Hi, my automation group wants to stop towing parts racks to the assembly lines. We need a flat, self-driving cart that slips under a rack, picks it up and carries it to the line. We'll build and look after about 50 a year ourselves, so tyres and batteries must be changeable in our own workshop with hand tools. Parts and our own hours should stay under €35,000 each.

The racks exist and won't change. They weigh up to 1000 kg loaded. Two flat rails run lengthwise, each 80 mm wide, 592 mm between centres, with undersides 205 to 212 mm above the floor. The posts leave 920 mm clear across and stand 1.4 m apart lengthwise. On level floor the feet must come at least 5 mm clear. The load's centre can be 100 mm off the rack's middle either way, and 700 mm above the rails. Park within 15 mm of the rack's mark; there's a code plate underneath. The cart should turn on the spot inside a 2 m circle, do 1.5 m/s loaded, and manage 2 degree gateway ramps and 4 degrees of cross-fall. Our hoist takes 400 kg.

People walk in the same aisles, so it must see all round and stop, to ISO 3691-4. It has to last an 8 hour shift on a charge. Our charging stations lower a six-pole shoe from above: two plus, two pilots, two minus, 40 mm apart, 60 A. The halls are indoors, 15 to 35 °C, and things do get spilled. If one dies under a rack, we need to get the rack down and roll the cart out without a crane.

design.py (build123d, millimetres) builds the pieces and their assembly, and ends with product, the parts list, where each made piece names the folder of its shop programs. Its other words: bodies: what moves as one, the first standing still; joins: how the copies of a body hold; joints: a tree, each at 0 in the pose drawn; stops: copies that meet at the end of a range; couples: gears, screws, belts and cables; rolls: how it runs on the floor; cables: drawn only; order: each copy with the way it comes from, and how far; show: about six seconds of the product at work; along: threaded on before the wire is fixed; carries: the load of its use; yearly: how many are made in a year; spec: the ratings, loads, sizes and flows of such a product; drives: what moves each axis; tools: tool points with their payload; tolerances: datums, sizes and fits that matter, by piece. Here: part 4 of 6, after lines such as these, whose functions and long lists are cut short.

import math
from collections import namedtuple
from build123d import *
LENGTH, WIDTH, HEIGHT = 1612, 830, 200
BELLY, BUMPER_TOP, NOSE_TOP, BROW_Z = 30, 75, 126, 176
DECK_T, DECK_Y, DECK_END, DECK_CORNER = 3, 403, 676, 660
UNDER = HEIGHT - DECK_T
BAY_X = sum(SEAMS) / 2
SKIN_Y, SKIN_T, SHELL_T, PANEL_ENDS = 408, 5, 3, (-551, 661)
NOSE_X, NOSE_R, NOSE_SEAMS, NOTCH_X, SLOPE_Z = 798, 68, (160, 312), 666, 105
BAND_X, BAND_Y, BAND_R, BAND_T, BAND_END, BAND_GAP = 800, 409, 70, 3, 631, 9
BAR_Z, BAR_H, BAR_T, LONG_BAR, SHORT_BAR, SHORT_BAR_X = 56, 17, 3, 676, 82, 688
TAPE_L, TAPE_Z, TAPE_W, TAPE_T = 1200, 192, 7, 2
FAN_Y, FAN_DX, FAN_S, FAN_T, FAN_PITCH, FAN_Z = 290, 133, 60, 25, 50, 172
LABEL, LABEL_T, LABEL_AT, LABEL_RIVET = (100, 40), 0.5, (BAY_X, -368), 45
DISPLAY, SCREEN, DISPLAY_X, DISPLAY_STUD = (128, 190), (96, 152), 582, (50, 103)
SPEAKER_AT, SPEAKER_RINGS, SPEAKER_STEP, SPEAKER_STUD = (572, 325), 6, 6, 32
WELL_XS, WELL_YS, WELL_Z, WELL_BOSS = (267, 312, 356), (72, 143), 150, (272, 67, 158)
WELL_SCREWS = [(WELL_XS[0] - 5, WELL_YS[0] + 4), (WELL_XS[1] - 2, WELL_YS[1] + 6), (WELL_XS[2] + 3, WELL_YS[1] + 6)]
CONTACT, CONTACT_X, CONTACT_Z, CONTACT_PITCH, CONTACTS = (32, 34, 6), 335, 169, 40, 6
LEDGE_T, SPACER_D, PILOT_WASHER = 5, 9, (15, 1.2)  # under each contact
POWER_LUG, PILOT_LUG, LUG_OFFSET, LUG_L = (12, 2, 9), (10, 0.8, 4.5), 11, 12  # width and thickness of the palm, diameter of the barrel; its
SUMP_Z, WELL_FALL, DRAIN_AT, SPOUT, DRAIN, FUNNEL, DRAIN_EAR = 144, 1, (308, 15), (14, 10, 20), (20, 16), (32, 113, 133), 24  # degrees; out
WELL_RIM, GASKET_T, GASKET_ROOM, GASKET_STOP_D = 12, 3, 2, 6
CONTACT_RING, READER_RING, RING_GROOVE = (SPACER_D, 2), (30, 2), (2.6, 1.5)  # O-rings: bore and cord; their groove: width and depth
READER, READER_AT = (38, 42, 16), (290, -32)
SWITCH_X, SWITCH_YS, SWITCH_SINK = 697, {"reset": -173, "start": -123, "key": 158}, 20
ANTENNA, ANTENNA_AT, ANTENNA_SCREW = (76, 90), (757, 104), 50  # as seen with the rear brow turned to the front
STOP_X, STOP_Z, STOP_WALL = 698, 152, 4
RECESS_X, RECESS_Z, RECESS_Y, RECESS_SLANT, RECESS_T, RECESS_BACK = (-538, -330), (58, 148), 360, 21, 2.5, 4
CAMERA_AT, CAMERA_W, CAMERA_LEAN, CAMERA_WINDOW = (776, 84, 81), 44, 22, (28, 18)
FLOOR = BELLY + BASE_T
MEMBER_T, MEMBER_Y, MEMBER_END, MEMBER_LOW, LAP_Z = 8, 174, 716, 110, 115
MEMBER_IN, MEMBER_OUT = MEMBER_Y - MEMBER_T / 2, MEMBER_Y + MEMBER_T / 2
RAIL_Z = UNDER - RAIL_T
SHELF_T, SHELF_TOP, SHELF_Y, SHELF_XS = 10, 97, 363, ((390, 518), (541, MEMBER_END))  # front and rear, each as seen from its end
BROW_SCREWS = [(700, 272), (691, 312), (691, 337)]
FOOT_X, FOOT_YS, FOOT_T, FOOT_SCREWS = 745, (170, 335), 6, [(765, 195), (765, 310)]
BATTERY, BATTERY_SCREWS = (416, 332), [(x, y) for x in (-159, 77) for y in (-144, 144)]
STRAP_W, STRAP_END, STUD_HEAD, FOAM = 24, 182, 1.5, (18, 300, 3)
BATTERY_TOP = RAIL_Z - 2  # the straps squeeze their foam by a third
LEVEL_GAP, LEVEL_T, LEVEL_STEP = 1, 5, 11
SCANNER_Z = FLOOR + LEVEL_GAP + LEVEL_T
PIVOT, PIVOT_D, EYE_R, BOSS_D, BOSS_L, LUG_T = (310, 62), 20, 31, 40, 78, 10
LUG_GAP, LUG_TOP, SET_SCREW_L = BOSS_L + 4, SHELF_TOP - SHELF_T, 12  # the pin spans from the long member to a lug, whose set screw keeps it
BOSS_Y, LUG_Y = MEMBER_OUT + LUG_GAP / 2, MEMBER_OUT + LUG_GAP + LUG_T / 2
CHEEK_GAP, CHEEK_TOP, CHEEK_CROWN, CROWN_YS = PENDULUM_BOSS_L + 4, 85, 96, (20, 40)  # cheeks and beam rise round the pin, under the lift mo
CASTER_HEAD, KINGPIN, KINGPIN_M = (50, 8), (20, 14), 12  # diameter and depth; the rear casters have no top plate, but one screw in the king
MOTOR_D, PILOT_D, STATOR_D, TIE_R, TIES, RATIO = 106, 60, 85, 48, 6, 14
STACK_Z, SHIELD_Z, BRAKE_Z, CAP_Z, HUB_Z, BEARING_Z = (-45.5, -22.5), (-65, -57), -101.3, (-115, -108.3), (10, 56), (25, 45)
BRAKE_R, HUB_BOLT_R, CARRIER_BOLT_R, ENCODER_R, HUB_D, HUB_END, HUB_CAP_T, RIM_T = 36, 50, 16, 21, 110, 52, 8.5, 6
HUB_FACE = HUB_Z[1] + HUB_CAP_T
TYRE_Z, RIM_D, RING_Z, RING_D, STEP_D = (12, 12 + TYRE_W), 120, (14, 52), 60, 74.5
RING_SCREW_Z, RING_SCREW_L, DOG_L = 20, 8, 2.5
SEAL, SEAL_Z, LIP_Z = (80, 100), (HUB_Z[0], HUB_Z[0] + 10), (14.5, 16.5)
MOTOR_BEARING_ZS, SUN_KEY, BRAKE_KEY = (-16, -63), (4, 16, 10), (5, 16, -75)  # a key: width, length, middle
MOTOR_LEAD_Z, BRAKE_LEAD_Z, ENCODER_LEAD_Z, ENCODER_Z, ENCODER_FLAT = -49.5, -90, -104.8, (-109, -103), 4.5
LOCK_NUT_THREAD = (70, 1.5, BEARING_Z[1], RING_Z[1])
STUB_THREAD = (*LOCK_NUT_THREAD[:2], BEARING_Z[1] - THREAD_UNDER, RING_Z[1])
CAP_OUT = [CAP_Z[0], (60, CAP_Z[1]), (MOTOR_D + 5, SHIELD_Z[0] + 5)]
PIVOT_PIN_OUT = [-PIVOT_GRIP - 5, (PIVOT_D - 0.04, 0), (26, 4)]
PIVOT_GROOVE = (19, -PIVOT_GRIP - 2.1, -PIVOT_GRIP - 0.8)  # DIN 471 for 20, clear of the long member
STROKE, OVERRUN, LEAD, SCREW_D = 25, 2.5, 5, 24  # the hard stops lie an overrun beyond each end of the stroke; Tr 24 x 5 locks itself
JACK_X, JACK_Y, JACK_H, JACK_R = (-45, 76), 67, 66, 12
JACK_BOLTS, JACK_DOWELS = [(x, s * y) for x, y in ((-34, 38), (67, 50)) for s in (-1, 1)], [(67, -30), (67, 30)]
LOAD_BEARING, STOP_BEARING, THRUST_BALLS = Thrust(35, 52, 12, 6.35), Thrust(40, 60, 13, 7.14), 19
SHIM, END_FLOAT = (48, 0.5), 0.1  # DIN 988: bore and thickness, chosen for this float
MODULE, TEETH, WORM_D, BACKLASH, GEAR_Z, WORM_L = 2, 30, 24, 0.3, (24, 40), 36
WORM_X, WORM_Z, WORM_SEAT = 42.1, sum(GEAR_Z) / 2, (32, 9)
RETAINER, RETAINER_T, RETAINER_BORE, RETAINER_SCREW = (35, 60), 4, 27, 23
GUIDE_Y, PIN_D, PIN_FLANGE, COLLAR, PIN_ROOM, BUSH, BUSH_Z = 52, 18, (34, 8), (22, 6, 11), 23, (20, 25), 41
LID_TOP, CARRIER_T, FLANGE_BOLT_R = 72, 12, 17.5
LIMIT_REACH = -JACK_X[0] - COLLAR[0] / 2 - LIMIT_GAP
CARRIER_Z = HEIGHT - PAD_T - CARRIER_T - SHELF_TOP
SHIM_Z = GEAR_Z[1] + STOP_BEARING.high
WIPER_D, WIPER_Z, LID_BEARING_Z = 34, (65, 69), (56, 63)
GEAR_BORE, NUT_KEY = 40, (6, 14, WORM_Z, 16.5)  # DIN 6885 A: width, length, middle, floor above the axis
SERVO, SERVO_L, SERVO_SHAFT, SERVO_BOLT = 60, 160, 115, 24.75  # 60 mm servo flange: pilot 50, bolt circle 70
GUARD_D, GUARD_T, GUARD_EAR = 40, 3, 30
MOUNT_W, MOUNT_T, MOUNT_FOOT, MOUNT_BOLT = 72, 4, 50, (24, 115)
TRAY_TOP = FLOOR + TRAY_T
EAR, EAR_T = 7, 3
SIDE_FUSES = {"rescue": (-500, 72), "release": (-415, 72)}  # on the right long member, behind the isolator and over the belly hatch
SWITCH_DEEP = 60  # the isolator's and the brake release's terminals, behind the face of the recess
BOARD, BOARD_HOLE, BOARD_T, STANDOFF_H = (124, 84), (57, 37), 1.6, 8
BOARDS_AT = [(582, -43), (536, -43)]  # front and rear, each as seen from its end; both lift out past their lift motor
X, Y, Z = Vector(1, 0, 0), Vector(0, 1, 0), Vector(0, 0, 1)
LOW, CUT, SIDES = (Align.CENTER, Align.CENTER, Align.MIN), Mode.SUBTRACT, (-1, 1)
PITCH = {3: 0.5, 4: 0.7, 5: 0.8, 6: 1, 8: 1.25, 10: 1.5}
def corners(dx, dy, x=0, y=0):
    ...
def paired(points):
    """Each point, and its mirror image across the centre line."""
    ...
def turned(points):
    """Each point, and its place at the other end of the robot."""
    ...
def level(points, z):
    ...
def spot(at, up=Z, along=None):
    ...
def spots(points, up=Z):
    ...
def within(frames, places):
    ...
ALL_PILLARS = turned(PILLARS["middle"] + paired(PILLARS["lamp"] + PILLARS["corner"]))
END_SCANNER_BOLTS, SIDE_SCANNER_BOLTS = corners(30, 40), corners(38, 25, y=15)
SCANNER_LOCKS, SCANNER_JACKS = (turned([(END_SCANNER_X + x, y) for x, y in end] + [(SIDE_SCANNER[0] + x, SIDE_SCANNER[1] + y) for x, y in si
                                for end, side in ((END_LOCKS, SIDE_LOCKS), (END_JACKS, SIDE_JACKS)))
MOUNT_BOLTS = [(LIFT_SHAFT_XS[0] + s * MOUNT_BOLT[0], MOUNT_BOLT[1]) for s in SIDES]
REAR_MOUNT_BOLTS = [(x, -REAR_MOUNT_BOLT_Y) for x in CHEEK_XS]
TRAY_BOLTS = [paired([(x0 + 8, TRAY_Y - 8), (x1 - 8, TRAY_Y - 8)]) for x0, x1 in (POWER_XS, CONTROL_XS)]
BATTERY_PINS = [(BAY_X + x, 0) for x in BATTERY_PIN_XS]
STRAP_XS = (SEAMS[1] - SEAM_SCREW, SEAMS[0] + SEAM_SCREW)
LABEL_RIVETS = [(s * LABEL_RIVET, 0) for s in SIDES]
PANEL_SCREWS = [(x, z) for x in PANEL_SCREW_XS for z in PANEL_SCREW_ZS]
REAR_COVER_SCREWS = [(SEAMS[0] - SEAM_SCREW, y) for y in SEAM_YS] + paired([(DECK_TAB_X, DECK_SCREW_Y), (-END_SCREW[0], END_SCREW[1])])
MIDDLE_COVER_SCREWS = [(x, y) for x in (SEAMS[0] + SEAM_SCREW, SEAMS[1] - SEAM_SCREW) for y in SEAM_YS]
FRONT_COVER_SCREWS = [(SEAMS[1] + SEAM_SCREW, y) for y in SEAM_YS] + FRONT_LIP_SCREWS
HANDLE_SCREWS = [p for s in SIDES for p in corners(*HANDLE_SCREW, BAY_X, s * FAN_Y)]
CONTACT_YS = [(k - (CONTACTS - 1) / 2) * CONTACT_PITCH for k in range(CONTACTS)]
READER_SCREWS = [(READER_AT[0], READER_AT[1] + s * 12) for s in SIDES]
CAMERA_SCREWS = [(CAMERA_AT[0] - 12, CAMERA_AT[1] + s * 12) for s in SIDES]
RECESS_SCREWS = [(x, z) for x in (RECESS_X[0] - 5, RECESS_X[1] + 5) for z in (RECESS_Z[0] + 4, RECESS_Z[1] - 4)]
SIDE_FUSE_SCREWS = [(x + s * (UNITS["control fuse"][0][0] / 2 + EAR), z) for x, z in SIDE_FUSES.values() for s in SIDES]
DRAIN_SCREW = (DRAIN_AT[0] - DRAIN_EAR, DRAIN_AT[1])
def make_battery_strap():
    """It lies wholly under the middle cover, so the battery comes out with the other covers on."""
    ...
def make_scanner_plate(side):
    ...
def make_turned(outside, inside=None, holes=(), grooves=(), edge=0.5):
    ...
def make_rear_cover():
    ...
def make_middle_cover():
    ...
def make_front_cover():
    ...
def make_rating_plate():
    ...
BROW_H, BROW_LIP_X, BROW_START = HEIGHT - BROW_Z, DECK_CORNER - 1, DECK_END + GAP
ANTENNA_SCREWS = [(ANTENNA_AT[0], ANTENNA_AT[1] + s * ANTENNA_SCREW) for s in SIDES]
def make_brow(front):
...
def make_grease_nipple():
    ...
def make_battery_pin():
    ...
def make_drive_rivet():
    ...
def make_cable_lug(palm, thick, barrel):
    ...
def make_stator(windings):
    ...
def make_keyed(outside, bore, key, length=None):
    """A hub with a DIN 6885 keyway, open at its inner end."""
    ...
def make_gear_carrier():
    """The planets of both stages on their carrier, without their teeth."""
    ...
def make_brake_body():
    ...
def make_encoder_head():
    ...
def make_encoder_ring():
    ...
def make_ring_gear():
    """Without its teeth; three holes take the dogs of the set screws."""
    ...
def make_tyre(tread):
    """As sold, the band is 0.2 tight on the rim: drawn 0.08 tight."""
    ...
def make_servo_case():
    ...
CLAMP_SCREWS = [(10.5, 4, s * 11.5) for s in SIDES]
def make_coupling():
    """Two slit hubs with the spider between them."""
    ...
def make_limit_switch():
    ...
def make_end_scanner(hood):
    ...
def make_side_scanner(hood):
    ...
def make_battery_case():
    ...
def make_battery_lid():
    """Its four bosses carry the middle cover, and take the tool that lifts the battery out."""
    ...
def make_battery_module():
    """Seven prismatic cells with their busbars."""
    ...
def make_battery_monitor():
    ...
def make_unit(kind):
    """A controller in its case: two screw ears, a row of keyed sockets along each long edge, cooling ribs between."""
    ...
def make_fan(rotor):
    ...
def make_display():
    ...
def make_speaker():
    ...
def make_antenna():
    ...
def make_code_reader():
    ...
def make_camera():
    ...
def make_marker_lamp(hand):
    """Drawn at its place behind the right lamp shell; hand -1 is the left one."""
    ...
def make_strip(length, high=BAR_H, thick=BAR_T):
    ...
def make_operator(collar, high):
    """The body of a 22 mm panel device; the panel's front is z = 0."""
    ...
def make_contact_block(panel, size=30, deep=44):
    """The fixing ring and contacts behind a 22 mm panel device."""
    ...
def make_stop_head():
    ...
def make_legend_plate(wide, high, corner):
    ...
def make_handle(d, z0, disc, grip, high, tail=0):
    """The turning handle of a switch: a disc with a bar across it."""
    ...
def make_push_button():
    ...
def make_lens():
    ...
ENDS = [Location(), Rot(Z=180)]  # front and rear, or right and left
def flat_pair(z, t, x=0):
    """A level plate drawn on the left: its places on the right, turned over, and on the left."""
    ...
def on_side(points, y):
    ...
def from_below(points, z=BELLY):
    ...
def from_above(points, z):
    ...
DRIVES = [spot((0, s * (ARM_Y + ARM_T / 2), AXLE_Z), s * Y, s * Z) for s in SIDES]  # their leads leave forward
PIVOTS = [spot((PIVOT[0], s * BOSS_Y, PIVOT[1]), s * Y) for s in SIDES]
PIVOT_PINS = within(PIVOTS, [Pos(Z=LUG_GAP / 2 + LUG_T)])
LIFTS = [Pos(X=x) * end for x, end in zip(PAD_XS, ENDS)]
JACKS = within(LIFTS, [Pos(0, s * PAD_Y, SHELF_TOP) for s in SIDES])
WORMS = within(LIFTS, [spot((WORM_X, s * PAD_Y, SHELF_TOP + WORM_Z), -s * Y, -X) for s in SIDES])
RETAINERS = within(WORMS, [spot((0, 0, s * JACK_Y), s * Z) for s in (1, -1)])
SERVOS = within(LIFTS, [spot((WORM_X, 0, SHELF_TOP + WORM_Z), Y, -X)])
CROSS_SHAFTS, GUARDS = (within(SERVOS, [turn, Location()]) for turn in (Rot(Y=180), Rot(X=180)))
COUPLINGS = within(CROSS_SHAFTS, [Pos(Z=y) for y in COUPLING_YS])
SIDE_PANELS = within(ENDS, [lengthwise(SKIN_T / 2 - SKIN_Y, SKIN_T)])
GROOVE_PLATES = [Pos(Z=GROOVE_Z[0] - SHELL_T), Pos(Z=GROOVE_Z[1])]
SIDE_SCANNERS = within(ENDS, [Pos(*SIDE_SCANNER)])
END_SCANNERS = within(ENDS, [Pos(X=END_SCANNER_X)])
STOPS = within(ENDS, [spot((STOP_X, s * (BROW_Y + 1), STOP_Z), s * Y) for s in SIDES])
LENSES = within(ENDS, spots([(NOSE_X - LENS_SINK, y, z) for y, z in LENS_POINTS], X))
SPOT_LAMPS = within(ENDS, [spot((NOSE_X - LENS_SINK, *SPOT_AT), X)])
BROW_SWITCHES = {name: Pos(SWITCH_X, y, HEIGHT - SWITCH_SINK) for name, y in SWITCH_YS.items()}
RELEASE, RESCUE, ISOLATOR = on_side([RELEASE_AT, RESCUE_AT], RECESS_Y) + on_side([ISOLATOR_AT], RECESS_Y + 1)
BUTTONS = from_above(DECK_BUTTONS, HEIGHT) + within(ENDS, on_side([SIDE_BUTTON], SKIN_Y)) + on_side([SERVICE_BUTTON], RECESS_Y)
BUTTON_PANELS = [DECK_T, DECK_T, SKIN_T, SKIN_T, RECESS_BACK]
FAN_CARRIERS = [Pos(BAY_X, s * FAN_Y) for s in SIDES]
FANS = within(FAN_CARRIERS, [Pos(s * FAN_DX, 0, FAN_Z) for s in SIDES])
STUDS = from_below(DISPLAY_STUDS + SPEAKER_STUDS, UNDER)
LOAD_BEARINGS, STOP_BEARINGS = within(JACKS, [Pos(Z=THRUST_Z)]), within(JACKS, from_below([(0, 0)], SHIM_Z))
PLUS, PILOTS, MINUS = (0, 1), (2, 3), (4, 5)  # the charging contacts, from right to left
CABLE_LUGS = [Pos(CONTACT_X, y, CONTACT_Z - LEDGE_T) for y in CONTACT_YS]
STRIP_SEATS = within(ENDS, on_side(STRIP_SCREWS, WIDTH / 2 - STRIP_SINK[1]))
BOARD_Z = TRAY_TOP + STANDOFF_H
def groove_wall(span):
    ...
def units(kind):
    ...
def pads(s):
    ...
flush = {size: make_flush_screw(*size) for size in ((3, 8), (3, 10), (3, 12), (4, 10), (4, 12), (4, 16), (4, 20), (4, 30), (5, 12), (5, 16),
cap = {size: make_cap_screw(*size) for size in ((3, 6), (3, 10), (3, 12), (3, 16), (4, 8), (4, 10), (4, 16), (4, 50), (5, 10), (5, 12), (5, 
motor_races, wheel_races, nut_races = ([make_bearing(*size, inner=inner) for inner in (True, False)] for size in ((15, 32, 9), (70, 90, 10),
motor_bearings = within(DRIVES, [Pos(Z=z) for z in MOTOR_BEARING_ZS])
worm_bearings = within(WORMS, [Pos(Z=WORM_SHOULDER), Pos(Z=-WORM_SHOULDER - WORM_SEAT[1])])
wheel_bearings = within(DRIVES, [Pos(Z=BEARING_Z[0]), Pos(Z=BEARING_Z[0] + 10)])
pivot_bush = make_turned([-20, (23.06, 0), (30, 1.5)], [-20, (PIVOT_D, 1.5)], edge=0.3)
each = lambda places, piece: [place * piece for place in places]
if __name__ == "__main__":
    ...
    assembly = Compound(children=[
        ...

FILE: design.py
        *each(PIVOTS, make_pivot_boss()),  # Pivot boss
        *each(within(PIVOTS, [spot((0, 0, s * BOSS_L / 2), s * Z) for s in SIDES]), pivot_bush),  # Pivot bush
        *each(PIVOT_PINS, make_pivot_pin()),  # Pivot pin
        *each(within(PIVOT_PINS, [Pos(Z=PIVOT_GROOVE[1] + 0.05)]), make_circlip(PIVOT_GROOVE[0], 1.2)),  # Pivot circlip
        *each(from_above(paired([(PIVOT[0], LUG_Y)]), PIVOT[1] + PIVOT_PIN_OUT[1][0] / 2 + SET_SCREW_L), make_set_screw([-SET_SCREW_L, (5, 0)])),  # Pivot screw

        *each(DRIVES, make_motor_housing()),  # Motor housing
        *each(within(DRIVES, [spot((0, MOTOR_D / 2, MOTOR_LEAD_Z), Y)]), make_turned([-9, (10.1, 0), (13, 2)], [-9, (7.2, 2)], edge=0.3)),  # Motor lead bush
        *each(DRIVES, make_stator(False)),  # Wheel motor stator
        *each(DRIVES, make_stator(True)),  # Wheel motor windings
        *each(DRIVES, make_turned([STACK_Z[0], (61.8, STACK_Z[1])], [STACK_Z[0], (51, STACK_Z[1])])),  # Wheel motor rotor
        *each(DRIVES, make_rotor_shaft()),  # Rotor shaft
        *each(motor_bearings, motor_races[0]),  # Motor bearing inner ring
        *each(motor_bearings, motor_races[1]),  # Motor bearing outer ring
        *each(within(DRIVES, [spot((KEY_SEATS[0][3], 0, SUN_KEY[2]), X, Z)]), make_key(*SUN_KEY[:2])),  # Sun key
        *each(within(DRIVES, [spot((KEY_SEATS[1][3], 0, BRAKE_KEY[2]), X, Z)]), make_key(*BRAKE_KEY[:2])),  # Brake key
        *each(DRIVES, make_end_shield()),  # End shield
        *each(within(DRIVES, from_below(TIES_AT, SHIELD_Z[0])), cap[5, 70]),  # Tie screw
        *each(DRIVES, make_brake_body()),  # Brake body
        *each(DRIVES, make_keyed([-84, (24, SHIELD_Z[0] - 6.1), (62, SHIELD_Z[0] - 0.1)], 14, KEY_SEATS[1])),  # Brake disc
        *each(DRIVES, make_encoder_ring()),  # Encoder ring
        *each(within(DRIVES, from_below([(0, 0)], ENCODER_Z[0])), make_washer(12, 4.3, 1)),  # Encoder washer
        *each(within(DRIVES, from_below([(0, 0)], ENCODER_Z[0] - 1)), make_button_screw(4, 10)),  # Encoder ring screw
        *each(DRIVES, make_encoder_head()),  # Encoder head
        *each(DRIVES, make_encoder_cap()),  # Encoder cap
        *each(within(DRIVES, [spot((0, CAP_OUT[-1][0] / 2, BRAKE_LEAD_Z), Y)]), make_turned([-4, (7.1, 0), (10, 2)], [-4, (4.1, 2)], edge=0.3)),  # Brake lead bush
        *each(within(DRIVES, from_below(ENCODER_BOLTS, CAP_Z[0])), flush[3, 8]),  # Encoder screw
        *each(within(DRIVES, from_below(BRAKE_BOLTS, CAP_Z[1])), cap[4, 50]),  # Brake screw
        *each(DRIVES, make_stub_axle()),  # Stub axle
        *each(DRIVES, make_ring_gear()),  # Reducer ring
        *each(within(DRIVES, [spot(u * (RING_D / 2 - DOG_L + RING_SCREW_L) + Z * RING_SCREW_Z, u, Z) for u in RING_SCREWS]), make_set_screw([-RING_SCREW_L, (3.5, DOG_L - RING_SCREW_L), (5, 0)])),  # Ring screw
        *each(DRIVES, make_seal_sleeve()),  # Seal sleeve
        *each(DRIVES, make_gear_carrier()),  # Reducer carrier
        *each(DRIVES, make_keyed([1, (20, 38)], 12, KEY_SEATS[0], 23)),  # Reducer sun
        *each(wheel_bearings, wheel_races[0]),  # Wheel bearing inner ring
        *each(wheel_bearings, wheel_races[1]),  # Wheel bearing outer ring
        *each(DRIVES, make_wheel_nut()),  # Wheel lock nut
        *each(DRIVES, make_turned([SEAL_Z[0], (SEAL[1] + 0.1, SEAL_Z[1])], [SEAL_Z[0], (SEAL[0] + 3, LIP_Z[0]), (SEAL[0], LIP_Z[1]), (SEAL[1] - 7, SEAL_Z[1])])),  # Wheel seal
        *each(DRIVES, make_wheel_hub()),  # Wheel hub
        *each(DRIVES, make_tyre(False)),  # Tyre band
        *each(DRIVES, make_tyre(True)),  # Tyre
        *each(DRIVES, make_hub_cap()),  # Hub cap
        *each(within(DRIVES, from_above(HUB_BOLTS, HUB_FACE - RIM_T)), flush[4, 12]),  # Hub screw
        *each(within(DRIVES, from_above(CARRIER_BOLTS, HUB_FACE)), flush[6, 16]),  # Reducer screw
        *each(DRIVES, make_wheel_rim()),  # Wheel rim
        *each(within(DRIVES, from_above(WHEEL_BOLTS, HUB_FACE)), flush[5, 20]),  # Wheel screw

        *each(JACKS, make_jack_housing()),  # Jack housing
        *each(within(JACKS, from_above(JACK_BOLTS, JACK_H - JACK_BOLT_SINK[1])), cap[6, 70]),  # Jack screw
        *each(within(JACKS, from_above(JACK_DOWELS, -SHELF_T)), make_turned([0, (6.01, 20)], edge=0.6)),  # Jack dowel
        *each(within(JACKS, [spot(NIPPLE_TAP[0].at, -X)]), make_grease_nipple()),  # Grease nipple
        *each(within(JACKS, from_above(GUIDES, BUSH_Z)), make_turned([0, (BUSH[0] + 0.05, BUSH[1])], [0, (PIN_D, BUSH[1])], edge=0.3)),  # Guide bush
        *each(within(JACKS, from_above(GUIDES, 0)), make_guide_pin()),  # Guide pin
        *each(within(JACKS, from_above(GUIDES, 0)), make_guide_collar()),  # Guide collar
        *each(within(JACKS, from_below(GUIDES, COLLAR[1])), flush[6, 16]),  # Guide collar screw
        *each(LOAD_BEARINGS, make_thrust_washer(LOAD_BEARING, False)),  # Thrust bearing seat
        *each(within(LOAD_BEARINGS, [Pos(Z=LOAD_BEARING.high / 2)]), make_thrust_balls(LOAD_BEARING)),  # Thrust bearing balls
        *each(within(LOAD_BEARINGS, from_below([(0, 0)], LOAD_BEARING.high)), make_thrust_washer(LOAD_BEARING, True)),  # Thrust bearing race
        *each(JACKS, make_lift_nut()),  # Lift nut
        *each(within(JACKS, [spot((NUT_KEY[3], 0, NUT_KEY[2]), X, Z)]), make_key(*NUT_KEY[:2])),  # Nut key
        *each(JACKS, make_worm_wheel()),  # Worm wheel
        *each(within(STOP_BEARINGS, from_below([(0, 0)], STOP_BEARING.high)), make_thrust_washer(STOP_BEARING, True)),  # Upper thrust bearing race
        *each(within(STOP_BEARINGS, [Pos(Z=STOP_BEARING.high / 2)]), make_thrust_balls(STOP_BEARING)),  # Upper thrust bearing balls
        *each(STOP_BEARINGS, make_thrust_washer(STOP_BEARING, False)),  # Upper thrust bearing seat
        *each(within(JACKS, [Pos(Z=SHIM_Z)]), make_washer(STOP_BEARING.d, *SHIM)),  # Thrust shim
        *each(within(JACKS, [Pos(Z=LID_BEARING_Z[0])]), nut_races[0]),  # Lid bearing inner ring
        *each(within(JACKS, [Pos(Z=LID_BEARING_Z[0])]), nut_races[1]),  # Lid bearing outer ring
        *each(JACKS, make_jack_lid()),  # Jack lid
        *each(JACKS, make_turned([WIPER_Z[0], (WIPER_D - 0.1, WIPER_Z[1])], [WIPER_Z[0], (SCREW_D + 0.2, WIPER_Z[1])], edge=0)),  # Wiper
        *each(within(JACKS, from_above(LID_BOLTS, LID_TOP)), cap[4, 16]),  # Lid screw
        *each(WORMS, make_worm()),  # Worm
        *each(worm_bearings, motor_races[0]),  # Worm bearing inner ring
        *each(worm_bearings, motor_races[1]),  # Worm bearing outer ring
        *each(RETAINERS, make_retainer()),  # Bearing retainer
        *each(within(RETAINERS, from_above(RETAINER_SCREWS, RETAINER_T)), flush[4, 12]),  # Retainer screw
        *each(JACKS, make_lead_screw()),  # Lead screw
        *each(within(JACKS, [Pos(Z=CARRIER_Z)]), make_pad_carrier()),  # Pad carrier
        *each(within(JACKS, from_above(FLANGE_BOLTS, CARRIER_Z + CARRIER_T)), flush[6, 20]),  # Carrier screw
        *each(within(JACKS, from_above(GUIDES, CARRIER_Z + CARRIER_T)), flush[10, 25]),  # Guide pin screw
        *each(pads(-1), make_pad(-1)),  # Right pad
        *each(pads(1), make_pad(1)),  # Left pad
        *each([place for side in SIDES for place in within(pads(side), [Pos(h.at) for h in pad_holes(side)[:2]])], flush[6, 16]),  # Pad screw
        *each(within(JACKS[::2], [spot(h.at, -X) for h in LIMIT_TAPS]), make_limit_switch()),  # Limit switch
        *each(SERVOS, make_servo_case()),  # Lift motor
        *each(SERVOS, make_turned([-SERVO_SHAFT, (14, SERVO_SHAFT)])),  # Lift motor shaft
        LIFTS[0] * Pos(WORM_X, SERVO_L / 2, FLOOR) * Rot(Z=90) * make_motor_mount(FRONT_MOUNT),  # Motor mount-1
        LIFTS[1] * Pos(WORM_X, SERVO_L / 2, CHEEK_TOP) * Rot(Z=90) * make_motor_mount(REAR_MOUNT),  # Rear motor mount-1
        *each(within(SERVOS, from_above(corners(SERVO_BOLT, SERVO_BOLT), SERVO_L / 2 + MOUNT_T)), cap[5, 12]),  # Lift motor screw
        *each(from_above(MOUNT_BOLTS, FLOOR + MOUNT_T), cap[6, 12]),  # Mount screw
        *each(from_above(REAR_MOUNT_BOLTS, CHEEK_TOP + MOUNT_T), cap[5, 12]),  # Rear mount screw
        *each(CROSS_SHAFTS, make_cross_shaft()),  # Cross shaft
        *each(COUPLINGS, make_coupling()),  # Coupling
        *each(within(COUPLINGS, spots(CLAMP_SCREWS, Y)), cap[3, 12]),  # Coupling screw
        *each(GUARDS, make_shaft_guard()),  # Shaft guard
        *each(within(GUARDS, [Pos(GUARD_EAR, 0, MEMBER_OUT + GUARD_T)]), cap[4, 10]),  # Guard screw

        *each(from_above(BATTERY_PINS, FLOOR), make_battery_pin()),  # Battery dowel
        Pos(X=BAY_X) * make_battery_case(),  # Battery case-1
        *each([Pos(BAY_X, 0, FLOOR + 4) * end * Pos(Y=8) for end in ENDS], make_battery_module()),  # Battery module
        Pos(X=BAY_X) * make_battery_monitor(),  # Battery monitor-1
        Pos(X=BAY_X) * make_battery_lid(),  # Battery lid-1
        *each([Pos(x, 0, RAIL_Z) for x in STRAP_XS], make_battery_strap()),  # Battery strap
        *each([Pos(x, 0, RAIL_Z - FOAM[2]) for x in STRAP_XS], make_strip(*FOAM)),  # Battery foam
        *each(from_above(paired([(x, MEMBER_Y) for x in STRAP_XS]), UNDER), flush[4, 16]),  # Battery strap screw
        Pos(Z=FLOOR) * make_tray(False),  # Power plate-1
        Pos(Z=FLOOR) * make_tray(True),  # Control plate-1
        *each(from_above(TRAY_BOLTS[0] + TRAY_BOLTS[1], TRAY_TOP), cap[6, 12]),  # Plate screw
        *each(units("traction"), make_unit("traction")),  # Wheel amplifier
        *each(units("lift"), make_unit("lift")),  # Lift amplifier
        *each(units("contactor"), make_unit("contactor")),  # Contactor
        *each(units("fuse"), make_unit("fuse")),  # Main fuse
        *each(units("block"), make_unit("block")),  # Distribution block
        *each(units("converter"), make_unit("converter")),  # Converter
        *each(units("precharge"), make_unit("precharge")),  # Precharge resistor
        *each(units("charge fuse"), make_unit("charge fuse")),  # Charge fuse
        *each(units("control fuse"), make_unit("control fuse")),  # Control fuse

        *each(units("branches"), make_unit("branches")),  # Branch fuses
        *each(units("relays"), make_unit("relays")),  # Relay module
        *each(units("computer"), make_unit("computer")),  # Computer
        *each(units("safety"), make_unit("safety")),  # Safety controller
        *each(units("inertial"), make_unit("inertial")),  # Inertial unit
        *each(units("switch"), make_unit("switch")),  # Ethernet hub
        *each(units("radio"), make_unit("radio")),  # Wireless client
        *each(from_above(unit_screws(False) + unit_screws(True), TRAY_TOP + EAR_T), cap[4, 8]),  # Unit screw
        on_side([SIDE_FUSES["rescue"]], MEMBER_OUT)[0] * make_unit("control fuse"),  # Rescue fuse-1
        on_side([SIDE_FUSES["release"]], MEMBER_OUT)[0] * make_unit("control fuse"),  # Release fuse-1
        *each(on_side(SIDE_FUSE_SCREWS, MEMBER_OUT + EAR_T), cap[4, 8]),  # Fuse holder screw
        Pos(*DRAIN_AT) * make_drain_pipe(),  # Drain pipe-1
        Pos(*DRAIN_SCREW, TRAY_TOP + EAR_T) * cap[4, 8],  # Drain pipe screw-1
        *each(from_above(board_screws(True) + board_screws(False), TRAY_TOP), make_standoff()),  # Standoff
        *each([end * Pos(*at, BOARD_Z) for end, at in zip(ENDS, BOARDS_AT)], make_signal_board()),  # Signal board
        *each(from_above(board_screws(True) + board_screws(False), BOARD_Z + BOARD_T), cap[3, 6]),  # Board screw
        *each(END_SCANNERS, make_end_scanner(False)),  # End scanner
        *each(END_SCANNERS, make_end_scanner(True)),  # End scanner hood
        *each(SIDE_SCANNERS, make_side_scanner(False)),  # Side scanner
        *each(SIDE_SCANNERS, make_side_scanner(True)),  # Side scanner hood
        *each(within(END_SCANNERS, [Pos(Z=FLOOR + LEVEL_GAP)]), make_scanner_plate(False)),  # End scanner plate
        *each(within(SIDE_SCANNERS, [Pos(Z=FLOOR + LEVEL_GAP)]), make_scanner_plate(True)),  # Side scanner plate
        *each(within(END_SCANNERS, from_below(END_SCANNER_BOLTS, FLOOR + LEVEL_GAP)) + within(SIDE_SCANNERS, from_below(SIDE_SCANNER_BOLTS, FLOOR + LEVEL_GAP)), flush[5, 12]),  # Scanner screw
        *each(from_above(SCANNER_JACKS, FLOOR + SET_SCREW_L), make_set_screw([-SET_SCREW_L, (5, 0)])),  # Levelling screw
        *each(from_above(SCANNER_LOCKS, SCANNER_Z), cap[5, 16]),  # Scanner plate screw

        SIDE_PANELS[0] * make_side_panel(True),  # Right side panel-1
        SIDE_PANELS[1] * make_side_panel(False),  # Left side panel-1
        *each(GROOVE_PLATES, make_groove_plate("right")),  # Right groove plate
        *each(within(ENDS[1:], GROOVE_PLATES), make_groove_plate("left")),  # Left groove plate
        *each(within(ENDS, GROOVE_PLATES), make_groove_plate("short")),  # Short groove plate
        groove_wall("right") * make_groove_wall("right"),  # Right groove wall-1
        ENDS[1] * groove_wall("left") * make_groove_wall("left"),  # Left groove wall-1
        *each(within(ENDS, [groove_wall("short")]), make_groove_wall("short")),  # Short groove wall
        *each(within(ENDS, on_side(PANEL_SCREWS, SKIN_Y)), flush[4, 10]),  # Panel screw
        make_switch_recess(),  # Switch recess-1
        *each(on_side(RECESS_SCREWS, SKIN_Y), flush[3, 12]),  # Recess screw
        ISOLATOR * make_operator(50, 10),  # Isolator body-1
        ISOLATOR * make_handle(56, 10, 14, 16, 15, 6),  # Isolator handle-1
        ISOLATOR * make_contact_block(RECESS_BACK + 1, 56, SWITCH_DEEP + 1),  # Isolator contacts-1
        ISOLATOR * Pos(Z=-1) * Rot(Z=45) * make_legend_plate(52, 52, 10),  # Isolator plate-1
        RELEASE * make_operator(30, 12),  # Brake release body-1
        RELEASE * make_handle(24, 12, 4, 4, 20),  # Brake release handle-1
        RELEASE * make_contact_block(RECESS_BACK, 40, SWITCH_DEEP),  # Brake release contacts-1
        *each(BUTTONS, make_push_button()),  # Push button
        *each([place * Pos(Z=-t - 3) for place, t in zip(BUTTONS, BUTTON_PANELS)], make_nut(19, 22, 3)),  # Push button nut
        RESCUE * make_turned([-30, (16, -20), (19, 0), (22, 2), (20, 10)], edge=0.4),  # Rescue socket-1
        RESCUE * Pos(Z=-RECESS_BACK - 3) * make_nut(19, 22, 3),  # Rescue socket nut-1
        *each(ENDS, make_corner_cover(1)),  # Right corner cover
        *each(ENDS, make_corner_cover(-1)),  # Left corner cover
        *each(STOPS, make_operator(26, 20)),  # Stop button body
        *each(STOPS, make_stop_head()),  # Stop button head
        *each(within(STOPS, [Pos(Z=-1)]), make_legend_plate(36, 46, 3)),  # Stop button plate
        *each(STOPS, make_contact_block(STOP_WALL + 1)),  # Stop button contacts
        *each(ENDS, make_lamp_shell(1)),  # Right lamp shell
        *each(ENDS, make_lamp_shell(-1)),  # Left lamp shell
        *each(ENDS, make_marker_lamp(1)),  # Right marker lamp
        *each(ENDS, make_marker_lamp(-1)),  # Left marker lamp
        *each(within(ENDS, spots([(NOSE_X, s * y, z) for s in (1, -1) for y, z in LAMP_SCREWS], X)), flush[3, 10]),  # Lamp screw
        *each(LENSES, make_lens()),  # Range sensor
        *each(within(LENSES, [Pos(Z=-SHELL_T - 3)]), make_nut(16, 19, 3)),  # Range sensor nut
        *each(ENDS, make_nose_shell()),  # Nose shell
        *each(SPOT_LAMPS, make_lens()),  # Spot lamp
        *each(within(SPOT_LAMPS, [Pos(Z=-SHELL_T - 3)]), make_nut(16, 19, 3)),  # Spot lamp nut
        *each(within(ENDS, [Pos(CAMERA_AT)]), make_camera()),  # Camera
        *each(from_below(turned(CAMERA_SCREWS), BUMPER_TOP + 1), cap[3, 10]),  # Camera screw
        *each(from_below(ALL_PILLARS), flush[4, 20]),  # Shell screw
        *each(ENDS, make_bumper_band()),  # Bumper band
        *each(within(ENDS, flat_pair(FLOOR, FOOT_T)), make_bumper_foot()),  # Bumper foot
        *each(from_below(turned(paired(FOOT_SCREWS))), flush[5, 16]),  # Bumper screw
        *each(ENDS, make_safety_edge()),  # Safety edge
        *each(within(ENDS, [spot((BAND_X, 0, BAR_Z), X)]), make_strip(LONG_BAR)),  # Long light bar
        *each(within(ENDS, [spot((SHORT_BAR_X, s * BAND_Y, BAR_Z), s * Y) for s in SIDES]), make_strip(SHORT_BAR)),  # Short light bar

        Pos(Z=BROW_Z) * make_brow(True),  # Front brow-1
        ENDS[1] * Pos(Z=BROW_Z) * make_brow(False),  # Rear brow-1
        *each(from_above(turned(paired(BROW_SCREWS)), HEIGHT), flush[4, 30]),  # Brow screw
        BROW_SWITCHES["reset"] * make_operator(26, 16),  # Reset button body-1
        BROW_SWITCHES["reset"] * make_turned([16, (25, SWITCH_SINK)], edge=1),  # Reset button cap-1
        BROW_SWITCHES["reset"] * make_contact_block(BROW_H - SWITCH_SINK),  # Reset button contacts-1
        BROW_SWITCHES["start"] * make_operator(30, 5),  # Start selector body-1
        BROW_SWITCHES["start"] * Rot(Z=45) * make_handle(28, 5, 2, 7, 11),  # Start selector handle-1
        BROW_SWITCHES["start"] * make_contact_block(BROW_H - SWITCH_SINK),  # Start selector contacts-1
        BROW_SWITCHES["key"] * make_operator(30, 5),  # Mode selector body-1
        BROW_SWITCHES["key"] * make_handle(28, 5, 2, 7, 11),  # Mode selector handle-1
        BROW_SWITCHES["key"] * make_contact_block(BROW_H - SWITCH_SINK),  # Mode selector contacts-1
        ENDS[1] * Pos(*ANTENNA_AT, BROW_Z) * make_antenna(),  # Antenna-1
        *each(within(ENDS[1:], from_above(ANTENNA_SCREWS, HEIGHT)), flush[4, 30]),  # Antenna screw
        *each(within(ENDS, [Pos(Z=BROW_Z)]), make_light_strip()),  # Light strip
        *each(within(ENDS, on_side([(0, TAPE_Z)], DECK_Y)), make_strip(TAPE_L, TAPE_W, TAPE_T - 0.2)),  # LED tape
        *each(STRIP_SEATS, make_washer(9, 4.3, WASHER_T)),  # Strip washer
        *each(within(STRIP_SEATS, [Pos(Z=WASHER_T)]), make_button_screw(4, 12)),  # Strip screw
        Pos(Z=UNDER) * make_rear_cover(),  # Rear cover-1
        Pos(Z=UNDER) * make_middle_cover(),  # Middle cover-1
        Pos(Z=UNDER) * make_front_cover(),  # Front cover-1
        *each(from_above(REAR_COVER_SCREWS + MIDDLE_COVER_SCREWS + FRONT_COVER_SCREWS, HEIGHT), flush[4, 10]),  # Deck screw
        *each(from_above(BATTERY_SCREWS, HEIGHT), flush[4, 10]),  # Battery screw
        Pos(*LABEL_AT, HEIGHT) * make_rating_plate(),  # Rating plate-1
        *each(within([Pos(*LABEL_AT, HEIGHT)], from_above(LABEL_RIVETS, 0.5)), make_drive_rivet()),  # Rating plate rivet
        *each(FAN_CARRIERS, make_fan_carrier()),  # Fan carrier
        *each(from_above(HANDLE_SCREWS, HEIGHT), flush[3, 10]),  # Fan carrier screw
        *each(FANS, make_fan(False)),  # Fan frame
        *each(FANS, make_fan(True)),  # Fan rotor
        *each(within(FAN_CARRIERS, from_below(FAN_SCREWS, FAN_Z - SHELL_T)), make_tapping_screw(4.8, 13)),  # Fan screw
        make_contact_well(),  # Contact well-1
        Pos(Z=UNDER - GASKET_ROOM) * make_well_gasket(),  # Well gasket-1
        *each(from_above(paired(WELL_SCREWS), HEIGHT), flush[3, 10]),  # Well screw
        *each(from_above(paired([WELL_BOSS[:2]]), WELL_BOSS[2]), make_tapping_screw(3.5, 6.5)),  # Well floor screw
        *each([Pos(CONTACT_X, y, CONTACT_Z) for y in CONTACT_YS], make_contact()),  # Charging contact
        *each(within(CABLE_LUGS, [Pos(Z=LEDGE_T - RING_GROOVE[1] / 2)]), make_o_ring(*CONTACT_RING)),  # Contact O-ring
        *each(CABLE_LUGS, make_washer(SPACER_D, 5.3, LEDGE_T)),  # Contact spacer
        *each([CABLE_LUGS[n] for n in PLUS + MINUS], make_cable_lug(*POWER_LUG)),  # Cable lug
        *each([CABLE_LUGS[n] * Pos(Z=-PILOT_WASHER[1]) for n in PILOTS], make_washer(PILOT_WASHER[0], 5.3, PILOT_WASHER[1])),  # Pilot washer
        *each([CABLE_LUGS[n] * Pos(Z=-PILOT_WASHER[1]) for n in PILOTS], make_cable_lug(*PILOT_LUG)),  # Pilot lug
        *each(within(CABLE_LUGS, from_below([(0, 0)], -POWER_LUG[1])), cap[5, 12]),  # Contact screw
        Pos(*READER_AT, WELL_Z) * make_code_reader(),  # Code reader-1
        Pos(*READER_AT, WELL_Z - RING_GROOVE[1] / 2) * make_o_ring(*READER_RING),  # Reader O-ring-1
        *each(from_below(READER_SCREWS, SUMP_Z - SHELL_T), cap[3, 16]),  # Reader screw
        Pos(DISPLAY_X, 0, UNDER) * make_display(),  # Display-1
        *each(from_above(paired([SPEAKER_AT]), UNDER - STUD_HEAD), make_speaker()),  # Speaker
        *each(STUDS, make_turned([0, (10, STUD_HEAD), (4, STUD_HEAD + 10)], edge=0.2)),  # Weld stud
        *each(within(STUDS, [Pos(Z=STUD_HEAD + 3)]), make_insert_nut()),  # Stud nut
    ])


# ---------------------------------------------------------------- bill of materials
BLACK, STEEL, ZINC, ALU = "#26272a paint", "bright steel", "zinc steel", "aluminium"
S355, S235, AL, C45 = "structural steel S355", "mild steel S235", "aluminium 6061-T6", "steel C45"
FLUSH, CAP = "ISO10642 M{}x{}".format, "ISO4762 M{}x{}".format


def made(material, finish, *names, **more):
    return {name: {"folder": name.lower().replace(" ", "_"), "material": material, "finish": finish, **more} for name in names}


def thread(male, d, pitch, start, end):
    return {"male": male, "d": d, "pitch": pitch, "from": list(start), "to": list(end)}


def taps(m, points, depth, along=Z):
    return [thread(False, m, PITCH[m], p, Vector(p) + along * depth) for p in points]


def bought(what, *parts):
    """One bought unit; each part is (name, material, finish, grams, threads)."""
    return {name: {"bought": what, "material": material, "finish": finish, "grams": grams, **({"threads": more[0]} if more else {})} for name, material, finish, grams, *more in parts}


def standard(what, *names, **more):
    return {name: {"bought": what, **more} for name in names}


def forming_screws(d, length, pitch, grams, *names):
    return standard(f"countersunk thread-forming screw for plastics {d} x {length}", *names, material="steel", finish="blackened steel", grams=grams,
                    threads=[thread(True, d, -pitch, (0, 0, -0.62 * d), (0, 0, -length))])


def panel_device(what, name, head, colour, panel, grams=25):
    return bought(what, (f"{name} body", "pa6", "black plastic", 14, [thread(True, 22, 1.5, (0, 0, -14), (0, 0, -0.5))]), (head, "pa6", colour, 14),
                  (f"{name} contacts", "pa6", "dark grey plastic", grams, [thread(False, 22, 1.5, (0, 0, -14), (0, 0, -panel))]))


def barrel_device(what, name, finish, d, grams):
    return bought(what, (name, "brass", finish, grams, [thread(True, d, 1, (0, 0, -20), (0, 0, 0))]), (f"{name} nut", "brass", "nickel", 3, [thread(False, d, 1, (0, 0, 0), (0, 0, 3))]))


PIECES = {
    **made(S355, BLACK, "Base plate", "Long member", "Cross member", "Side plate", "End wall", "Shelf rib", "Jack rib", "Front shelf", "Rear shelf", "Brow seat", "Deck rail", "Deck tab", "Pivot lug",
           "Swing arm", "Rocker beam", "Rocker bar", "Caster seat", "Pivot boss"),
    **made(S235, BLACK, "Rear cover", "Middle cover", "Front cover", "Bumper band", "Bumper foot"),
    **made(S235, ZINC, "Battery strap", "Motor mount", "Pad carrier", "Bearing retainer", "End scanner plate", "Side scanner plate"),
    **made(C45, ZINC, "Lifting socket", "Deck post", "Hub cap", "Wheel hub", "Wheel rim", "End shield"),
    **made(C45, STEEL, "Pivot pin", "Guide pin", "Guide collar", "Lead screw", "Rotor shaft", "Cross shaft", "Seal sleeve"),
    **made(C45, STEEL, "Wheel lock nut", threads=[thread(False, *LOCK_NUT_THREAD[:2], (0, 0, LOCK_NUT_THREAD[2]), (0, 0, LOCK_NUT_THREAD[3]))]),
    **made(C45, STEEL, "Stub axle", threads=[thread(True, *STUB_THREAD[:2], (0, 0, STUB_THREAD[2]), (0, 0, STUB_THREAD[3]))]),
    **made("phosphor bronze", "bronze", "Lift nut"),
    **made(AL, ALU, "Motor housing", "Encoder cap", "Jack housing", "Jack lid"),
    **made(AL, BLACK, "Front brow", "Rear brow"),
    **made("aluminium 5052-H32", ALU, "Power plate", "Control plate", "Rating plate", "Belly hatch"),
    **made("aluminium 5052-H32", BLACK, "Right side panel", "Left side panel", "Right groove plate", "Left groove plate", "Short groove plate", "Right groove wall", "Left groove wall", "Short groove wall"),
    **made(S355, BLACK, "Axle cheek", "Axle beam", "Right axle seat", "Left axle seat", "Axle boss"),
    **made(C45, STEEL, "Axle pin"),
    **made(S235, ZINC, "Rear motor mount"),
    **made("PA12", BLACK, "Right corner cover", "Left corner cover", "Right lamp shell", "Left lamp shell", "Nose shell"),
    **made("PA12", "black plastic", "Fan carrier", "Contact well", "Shaft guard", "Cable bridge", "Drain pipe"),
    **made("foam", "black rubber", "Well gasket"),  # closed-cell EPDM
    **made("PA12", "#9c9a96 paint", "Switch recess"),
    **made("PC", "#c4c4bb plastic", "Light strip"),
    **made("TPU", "#86363b plastic", "Right pad", "Left pad"),
    **made("copper", "copper", "Charging contact"),
    **made("FR4", "green", "Signal board"),
    # Screws in drives, wheels, jacks, casters and pads, and the wheel lock nuts, are set with medium threadlocker; those of covers and strips have a nylon patch,
    # and those of the charging contacts thread sealant
    **standard(FLUSH(3, 8), "Encoder screw"),
    **standard(FLUSH(4, 10), "Panel screw", "Deck screw", finish="blackened steel"),
    **standard(FLUSH(4, 10), "Battery screw", finish=ZINC),
    **standard(FLUSH(4, 12), "Retainer screw", "Hub screw"),
    **standard(FLUSH(4, 16), "Battery strap screw"),
    **standard(FLUSH(4, 30), "Brow screw", finish="blackened steel"),
    **standard(FLUSH(4, 30), "Antenna screw", finish=ZINC),
    **standard(FLUSH(5, 12), "Hatch screw", "Scanner screw"),
    **standard(FLUSH(5, 16), "Bumper screw"),
    **standard(FLUSH(5, 20), "Wheel screw", finish=ZINC),
    **standard(FLUSH(6, 16), "Reducer screw", "Pad screw", "Guide collar screw", finish=ZINC),
    **standard(FLUSH(6, 20), "Carrier screw"),
    **standard(FLUSH(10, 25), "Guide pin screw"),
    **standard(FLUSH(KINGPIN_M, 25), "Rear caster screw"),  # 10.9, tightened to 80 N m with threadlocker
    **standard(CAP(3, 6), "Board screw"),
    **standard(CAP(3, 10), "Camera screw"),
    **standard(CAP(3, 12), "Coupling screw"),
    **standard(CAP(3, 16), "Reader screw"),
    **standard(CAP(4, 8), "Unit screw", "Fuse holder screw", "Drain pipe screw"),
    **standard(CAP(4, 10), "Bridge screw", "Guard screw"),
    **standard(CAP(4, 16), "Lid screw"),
    **standard(CAP(4, 50), "Brake screw"),
    **standard(CAP(5, 10), "Arm clip screw", "Earth strap screw"),
    **standard(CAP(5, 12), "Lift motor screw", "Rear mount screw", "Contact screw"),
    **standard(CAP(5, 16), "Scanner plate screw"),
    **standard(CAP(5, 70), "Tie screw"),
    **standard(CAP(6, 12), "Mount screw", "Plate screw"),
    **standard(CAP(6, 70), "Jack screw"),
    **standard(CAP(8, 20), "Caster screw", "Post screw"),
    **standard("ORING {}x{}".format(*CONTACT_RING), "Contact O-ring"),
    **standard("ORING {}x{}".format(*READER_RING), "Reader O-ring"),
    **standard("ISO7380 M4x12", "Strip screw", finish=ZINC),
    **standard("ISO7380 M4x10", "Encoder ring screw"),
    **standard("ISO4026 M5x12", "Pivot screw", "Axle pin screw", "Levelling screw"),
    **standard("ISO7089 M4", "Strip washer"),
    **standard("TAPPING 4.8x13", "Fan screw", "Bridge clip screw"),
    **standard("TAPPING 3.5x6.5", "Well floor screw", finish=ZINC),
    **standard("ISO10511 M4", "Stud nut"),
    **standard("ISO2338 6x20", "Jack dowel"),
    **standard("BEARING 6002", "Motor bearing inner ring", "Motor bearing outer ring", "Worm bearing inner ring", "Worm bearing outer ring"),  # sealed both sides: they keep the grease in hubs and jacks
    **forming_screws(3, 10, 1.1, 0.6, "Lamp screw", "Fan carrier screw", "Well screw"),
    **forming_screws(3, 12, 1.1, 0.7, "Recess screw"),
    **forming_screws(4, 20, 1.5, 1.9, "Shell screw"),
    **bought("set screw with dog point ISO 4028 M5 x 8", ("Ring screw", "steel", "blackened steel", 0.8, [thread(True, 5, 0.8, (0, 0, 0), (0, 0, DOG_L - RING_SCREW_L))])),
    **bought("headed weld stud M4 x 10, head 10, unplated steel", ("Weld stud", "mild steel S235", STEEL, 1.8, [thread(True, 4, 0.7, (0, 0, STUD_HEAD), (0, 0, STUD_HEAD + 10))])),
    **bought("hexagon standoff M3 x 8, male and female", ("Standoff", "brass", "brass", 1.5, [thread(True, 3, 0.5, (0, 0, 0), (0, 0, -4.5)), *taps(3, [(0, 0, STANDOFF_H)], 6, -Z)])),
    **standard("rubber grommet for a 50 mm hole, 50 x 44, 8 mm panel", "Grommet", material="rubber", finish="black rubber", grams=9, flexible=True),
    **standard("rubber grommet for a 30 mm hole, 30 x 24, 6 mm panel", "Nose grommet", material="rubber", finish="black rubber", grams=5, flexible=True),
    **bought("rubber cable bush for a 10 mm hole, 7 mm cable", ("Motor lead bush", "rubber", "black rubber", 0.7)),
    **bought("rubber cable bush for a 7 mm hole, 4 mm cable", ("Brake lead bush", "rubber", "black rubber", 0.3)),
    **bought("rubber-lined P-clip DIN 3016, 12 x 12", ("Cable clip", "steel", ZINC, 5.9), ("Cable clip liner", "rubber EPDM", "black rubber", 1.3)),
    **bought("bare ring terminal 16 mm2, M5, right-angled", ("Cable lug", "copper", "tin-plated copper", 7)),
    **bought("bare ring terminal 1 mm2, M5, right-angled", ("Pilot lug", "copper", "tin-plated copper", 1.5)),
    **bought("large washer ISO 7093 M5, 5.3 x 15 x 1.2, brass", ("Pilot washer", "brass", "brass", 1.6)),
    **bought("brass spacer 9 x 5.3 x 5", ("Contact spacer", "brass", "brass", 1.8)),
    **bought("self-adhesive EPDM foam strip 18 x 3", ("Battery foam", "foam", "black rubber", 3)),
    **bought("antistatic earthing strap 24 x 2, conductive rubber", ("Earth strap", "rubber", "black rubber", 4)),
    **bought("heavy twin-wheel swivel caster 65, polyurethane, 450 kg", ("Caster plate", "steel", ZINC, 520), ("Caster fork", "steel", ZINC, 480), ("Caster wheels", "polyurethane on steel", "#8a6a3a plastic", 720)),
    **bought("heavy twin-wheel swivel caster 65, centre fixing M12, polyurethane, 450 kg", ("Rear caster head", "steel", ZINC, 125, [thread(False, KINGPIN_M, 1.75, (0, 0, CASTER_RACE), (0, 0, CASTER_RACE - KINGPIN[1]))]),
             ("Rear caster fork", "steel", ZINC, 480), ("Rear caster wheels", "polyurethane on steel", "#8a6a3a plastic", 720)),
    **standard("flanged composite bush 20 x 23 x 21.5, flange 30", "Pivot bush", "Axle bush", material="steel with bronze and PTFE lining", finish="tin-plated steel", grams=20),
    **standard("shaft circlip DIN 471 20 x 1.2, groove 19 x 1.3", "Pivot circlip", "Axle circlip", material="spring steel", finish="blackened spring steel", grams=1.3),
    **bought("large washer ISO 7093 M4, 4.3 x 12 x 1", ("Encoder washer", "steel", ZINC, 0.8)),
    **bought("hardened locating pin 12 with a cone nose, shank 8", ("Battery dowel", "steel", STEEL, 14)),
    **bought("round-head grooved drive rivet ISO 8746 2 x 3", ("Rating plate rivet", "steel", ZINC, 0.15)),
    **bought("grease nipple DIN 71412 A M6 x 1", ("Grease nipple", "steel", ZINC, 3.1, [thread(True, 6, 1, (0, 0, 0), (0, 0, -5.5))])),
    **bought("felt ring 24 x 34 x 4", ("Wiper", "felt", "grey fabric", 0.7)),
    **bought("frameless brushless motor 85 x 23, bore 51, 48 V, 700 W, 2.2 N m at 3200 rpm, Hall sensors", ("Wheel motor stator", "laminated silicon steel", "steel", 291),
             ("Wheel motor windings", "copper, potted", "copper", 174), ("Wheel motor rotor", "steel ring with neodymium magnets", "nickel", 191)),
    **bought("parallel key DIN6885 A 4 x 4 x 16, steel C45", ("Sun key", C45, STEEL, 1.9)),
    **bought("parallel key DIN6885 A 5 x 5 x 16, steel C45", ("Brake key", C45, STEEL, 2.93)),
    **bought("parallel key DIN6885 A 6 x 6 x 14, steel C45", ("Nut key", C45, STEEL, 3.6)),
    **bought("spring-applied brake 4 N m, 24 V, 20 W, bore 14, 87 x 36.3", ("Brake body", "steel", ZINC, 820), ("Brake disc", "steel hub, aluminium disc with linings", "dark grey", 80)),
    **bought("bearingless two-channel safety encoder 52, bore 10 with a flat, 24 V", ("Encoder head", "aluminium", "black", 30, taps(3, level(ENCODER_BOLTS, -111), 7)), ("Encoder ring", "steel", "nickel", 32)),
    **bought(f"two-stage planetary gearbox set 60, ratio {RATIO}, 44 N m rated, 88 peak", ("Reducer ring", "steel", "grey steel", 260), ("Reducer sun", "steel", STEEL, 65),
             ("Reducer carrier", "steel", STEEL, 340, taps(6, level(CARRIER_BOLTS, HUB_Z[1]), 12, -Z))),
    **bought("angular contact ball bearing 71814, 70 x 90 x 10, paired back to back", ("Wheel bearing inner ring", "bearing steel", "ground steel", 55), ("Wheel bearing outer ring", "bearing steel", "ground steel", 80)),
    **bought("radial shaft seal 80 x 100 x 10, NBR", ("Wheel seal", "rubber NBR", "black rubber", 38)),
    **bought("press-on tyre 150 x 50 x 120, polyurethane 92 Shore A on a steel band, 600 kg", ("Tyre band", "steel", "grey steel", 455), ("Tyre", "polyurethane", "#8a6a3a plastic", 310)),
    **bought("wrapped composite bush 18 x 20 x 25", ("Guide bush", "steel with bronze and PTFE lining", "tin-plated steel", 11)),
    **bought(f"worm gear set, module {MODULE}, ratio {TEETH}, 20 N m: case-hardened and ground worm shaft, throated CuSn12 wheel, bore {GEAR_BORE}",
             ("Worm", "case-hardening steel 16MnCr5", "ground steel", 345), ("Worm wheel", "phosphor bronze", "bronze", 210)),
    **bought("thrust ball bearing 51107, 35 x 52 x 12", ("Thrust bearing seat", "bearing steel", "ground steel", 31.1),
             ("Thrust bearing balls", "bearing steel in a steel cage", STEEL, 21), ("Thrust bearing race", "bearing steel", "ground steel", 31.9)),
    **bought("thrust ball bearing 51108, 40 x 60 x 13", ("Upper thrust bearing seat", "bearing steel", "ground steel", 44.4),
             ("Upper thrust bearing balls", "bearing steel in a steel cage", STEEL, 30), ("Upper thrust bearing race", "bearing steel", "ground steel", 45.6)),
    **bought("shim ring DIN 988 48 x 60 x 0.5", ("Thrust shim", "steel", STEEL, 4)),
    **bought("ball bearing 6807-2RS, 35 x 47 x 7", ("Lid bearing inner ring", "bearing steel", "ground steel", 11), ("Lid bearing outer ring", "bearing steel", "ground steel", 19)),
    **bought("inductive proximity switch M8 x 1, flush, range 2 mm, 24 V, with its lock nut", ("Limit switch", "stainless steel", "nickel", 20, [thread(True, 8, 1, (0, 0, -LIMIT_REACH), (0, 0, 0))])),
    **bought("double-shaft brushless servo motor 60, 48 V, 600 W, 1.91 N m at 3000 rpm, with brake and encoder",
             ("Lift motor", "aluminium", "black", 1900, taps(5, level(corners(SERVO_BOLT, SERVO_BOLT), SERVO_L / 2), 10, -Z)), ("Lift motor shaft", "steel", STEEL, 280)),
    **bought("clamping jaw coupling 30 x 35, bores 14, 12 N m", ("Coupling", "aluminium", ALU, 45, taps(3, [(x, -0.5, z) for x, _, z in CLAMP_SCREWS], 9, -Y))),
    **bought("lithium-ion battery 48 V 120 Ah with monitor, thermistors, protection and relay", ("Battery case", "steel", "grey paint", 8000), ("Battery module", "lithium-ion cells", "#2f5f9e plastic", 18500),
             ("Battery monitor", "electronics", "black plastic", 900), ("Battery lid", "steel", "grey paint", 3300, taps(4, [(x - BAY_X, y, UNDER) for x, y in BATTERY_SCREWS], UNDER - BATTERY_TOP, -Z))),
    **bought("servo amplifier 48 V, 25 A, 60 A peak, safe torque off, brake output with its own supply, CAN", ("Wheel amplifier", "aluminium", "dark grey", 650)),
    **bought("servo amplifier 48 V, 16 A, 40 A peak, safe torque off, brake output, CAN", ("Lift amplifier", "aluminium", "dark grey", 280)),
    **bought("DC contactor 48 V 150 A, coil 24 V, with mirror contact", ("Contactor", "pa6", "black plastic", 400)),
    **bought("slow fuse 100 A 80 V DC in a covered holder", ("Main fuse", "pa6", "black plastic", 120)),
    **bought("fuse 80 A 80 V DC in a covered holder", ("Charge fuse", "pa6", "black plastic", 120)),
    **bought("fuse 15 A 80 V DC in a covered holder", ("Control fuse", "pa6", "black plastic", 35)),
    **bought("fuse 20 A 80 V DC in a covered holder", ("Rescue fuse", "pa6", "black plastic", 35)),
    **bought("fuse 3 A 80 V DC in a covered holder", ("Release fuse", "pa6", "black plastic", 35)),
    **bought("blade fuse block 24 V, 12 ways, 2 to 4 A", ("Branch fuses", "pa6", "black plastic", 110)),
    **bought("module of three force-guided relays, 6 A, coils 24 V", ("Relay module", "pc", "yellow plastic", 130)),
    **bought("two-pole distribution block 160 A with branch fuses", ("Distribution block", "pa6", "grey plastic", 260)),
    **bought("DC converter 48 V to 24 V, 15 A, fused", ("Converter", "aluminium", ALU, 450)),
    **bought("precharge resistor 47 ohm 25 W", ("Precharge resistor", "aluminium", "gold", 30)),
    **bought("fanless industrial computer 24 V 30 W with CAN, RS-485 and audio amplifier", ("Computer", "aluminium", "dark grey", 1300)),
    **bought("safety controller 24 V with speed monitor", ("Safety controller", "pc", "yellow plastic", 600)),
    **bought("inertial measuring unit 24 V, CAN", ("Inertial unit", "aluminium", "orange", 60)),
    **bought("Ethernet hub, 8 ports with PoE, 24 V", ("Ethernet hub", "aluminium", "grey", 280)),
    **bought("industrial wireless client 24 V", ("Wireless client", "aluminium", "grey", 220)),
    **bought("safety laser scanner 275 degrees, 24 V, compact", ("End scanner", "aluminium", "black", 950, taps(5, level(END_SCANNER_BOLTS, SCANNER_Z), 9)), ("End scanner hood", "pc", "#141416 plastic", 200)),

    **bought("safety laser scanner 275 degrees, 24 V, miniature", ("Side scanner", "aluminium", "black", 560, taps(5, level(SIDE_SCANNER_BOLTS, SCANNER_Z), 9)), ("Side scanner hood", "pc", "#141416 plastic", 110)),
    **panel_device("rotary battery changeover isolator 1-0-2, 48 V 150 A, two early-break auxiliary contacts, 22 mm fixing", "Isolator", "Isolator handle", "#d9302c plastic", RECESS_BACK + 1, 300),
    **bought("grey legend plate 52 x 52 for a 22 mm switch", ("Isolator plate", "pc", "#9c9a96 plastic", 3)),
    **panel_device("cam switch 48 V 6 A with spring return, 4 changeover and 2 NC contacts, 22 mm fixing, long grey handle", "Brake release", "Brake release handle", "#a9a9a4 plastic", RECESS_BACK, 110),
    **panel_device("emergency stop button 22 mm, 40 mm head, twist release, 2 NC, slim", "Stop button", "Stop button head", "#e3302c plastic", STOP_WALL + 1),
    **bought("yellow legend plate 36 x 46 for a 22 mm stop button", ("Stop button plate", "pc", "#e0d81e plastic", 2)),
    **panel_device("push button 22 mm, red, 1 NO", "Reset button", "Reset button cap", "#e3302c plastic", BROW_H - SWITCH_SINK),
    **panel_device("selector switch 22 mm, green, 2 positions", "Start selector", "Start selector handle", "#14a05a plastic", BROW_H - SWITCH_SINK),
    **panel_device("selector switch 22 mm, grey, 3 positions", "Mode selector", "Mode selector handle", "#b8b8b4 plastic", BROW_H - SWITCH_SINK),
    **barrel_device("stainless push button 19 mm, flush, lit 24 V", "Push button", "stainless steel", 19, 22),
    **barrel_device("two-pole panel socket 19 mm with its cap, 60 V 20 A", "Rescue socket", "black plastic", 19, 25),
    **barrel_device("optical range sensor M16, 24 V", "Range sensor", "#a9a9a4 plastic", 16, 20),
    **barrel_device("blue LED spot lamp M16, 24 V 3 W", "Spot lamp", "#c9d4e6 plastic", 16, 20),
    **bought("orange LED marker lamp 68 x 24, 24 V 1 W, right", ("Right marker lamp", "pc", "#d9782a plastic", 30)),
    **bought("orange LED marker lamp 68 x 24, 24 V 1 W, left", ("Left marker lamp", "pc", "#d9782a plastic", 30)),
    **bought("depth camera, power over Ethernet, 3 W", ("Camera", "aluminium", "#8f8f8c paint", 110, taps(3, [(x - CAMERA_AT[0], y - CAMERA_AT[1], 0) for x, y in CAMERA_SCREWS], 8))),
    **bought("code reader, power over Ethernet, 2 W", ("Code reader", "aluminium", "#b4b4b0 paint", 70, taps(3, [(0, y - READER_AT[1], 0) for _, y in READER_SCREWS], 8))),
    **bought("self-adhesive pressure-sensitive safety edge 6 x 16, two channels", ("Safety edge", "rubber EPDM", "#26272a rubber", 85)),
    **bought("self-adhesive LED light bar 676 x 17, 24 V 6 W", ("Long light bar", "pc", "#c4c4bb plastic", 45)),
    **bought("self-adhesive LED light bar 82 x 17, 24 V 1 W", ("Short light bar", "pc", "#c4c4bb plastic", 6)),
    **bought("self-adhesive LED tape 1200 x 7, 24 V 10 W", ("LED tape", "pc", "white plastic", 25)),
    **bought("flush wireless antenna 76 x 90", ("Antenna", "abs", "#050505 plastic", 110, taps(4, [(0, s * ANTENNA_SCREW, 0) for s in SIDES], 6, -Z))),
    **bought("axial fan 60 x 60 x 25, 24 V 2 W, 38 m3/h", ("Fan frame", "pbt", "#b4b4b0 plastic", 38), ("Fan rotor", "pbt", "black plastic", 26)),
    **bought("touch display 7 inch, 24 V 8 W, rear mounting", ("Display", "glass and aluminium", "#a9a9a2 plastic", 750)),
    **bought("full-range loudspeaker 78 x 78 x 33, 8 ohm, 10 W", ("Speaker", "steel and paper", "black", 250)),
}


# ---------------------------------------------------------------- what moves as one, and what holds it
def copies(name, count, unit=0):
    """The names of the copies that belong to one unit (a side, an end, a jack), which has count of them."""
    return [f"{name}-{unit * count + k + 1}" for k in range(count)]


def of(unit, *names):
    """Copies in one unit; a name comes alone, or as (name, how many each unit has)."""
    return [c for name in names for c in copies(*((name, 1) if isinstance(name, str) else name), unit)]


def joined(how, unit, first, *others):
    """Each of the others is joined to the first."""
    return [[c, of(unit, first)[0], how] for c in of(unit, *others)]


def pairs(how, first, second):
    return [[a, b, how] for a, b in zip(first, second)]


def groove_liners(k):
    """Floor and roof, and the wall, of the two lengths of one side's groove."""
    hand = SIDE_NAMES[k].title()
    return [(copies(f"{hand} groove plate", 2), f"{hand} groove wall-1"), (copies("Short groove plate", 2, k), f"Short groove wall-{k + 1}")]


SIDE_NAMES, END_NAMES = ("right", "left"), ("front", "rear")
BODIES, JOINS, JOINTS, COUPLES, STOPS_AT, DRIVEN = {"chassis": ["Base plate-1"]}, [], [], [], [], []


def joint(name, kind, on, at, axis, names, **more):
    BODIES[name] = names
    JOINTS.append({"name": name, "type": kind, "on": on, "moves": name, "at": list(at), "axis": list(axis), **more})
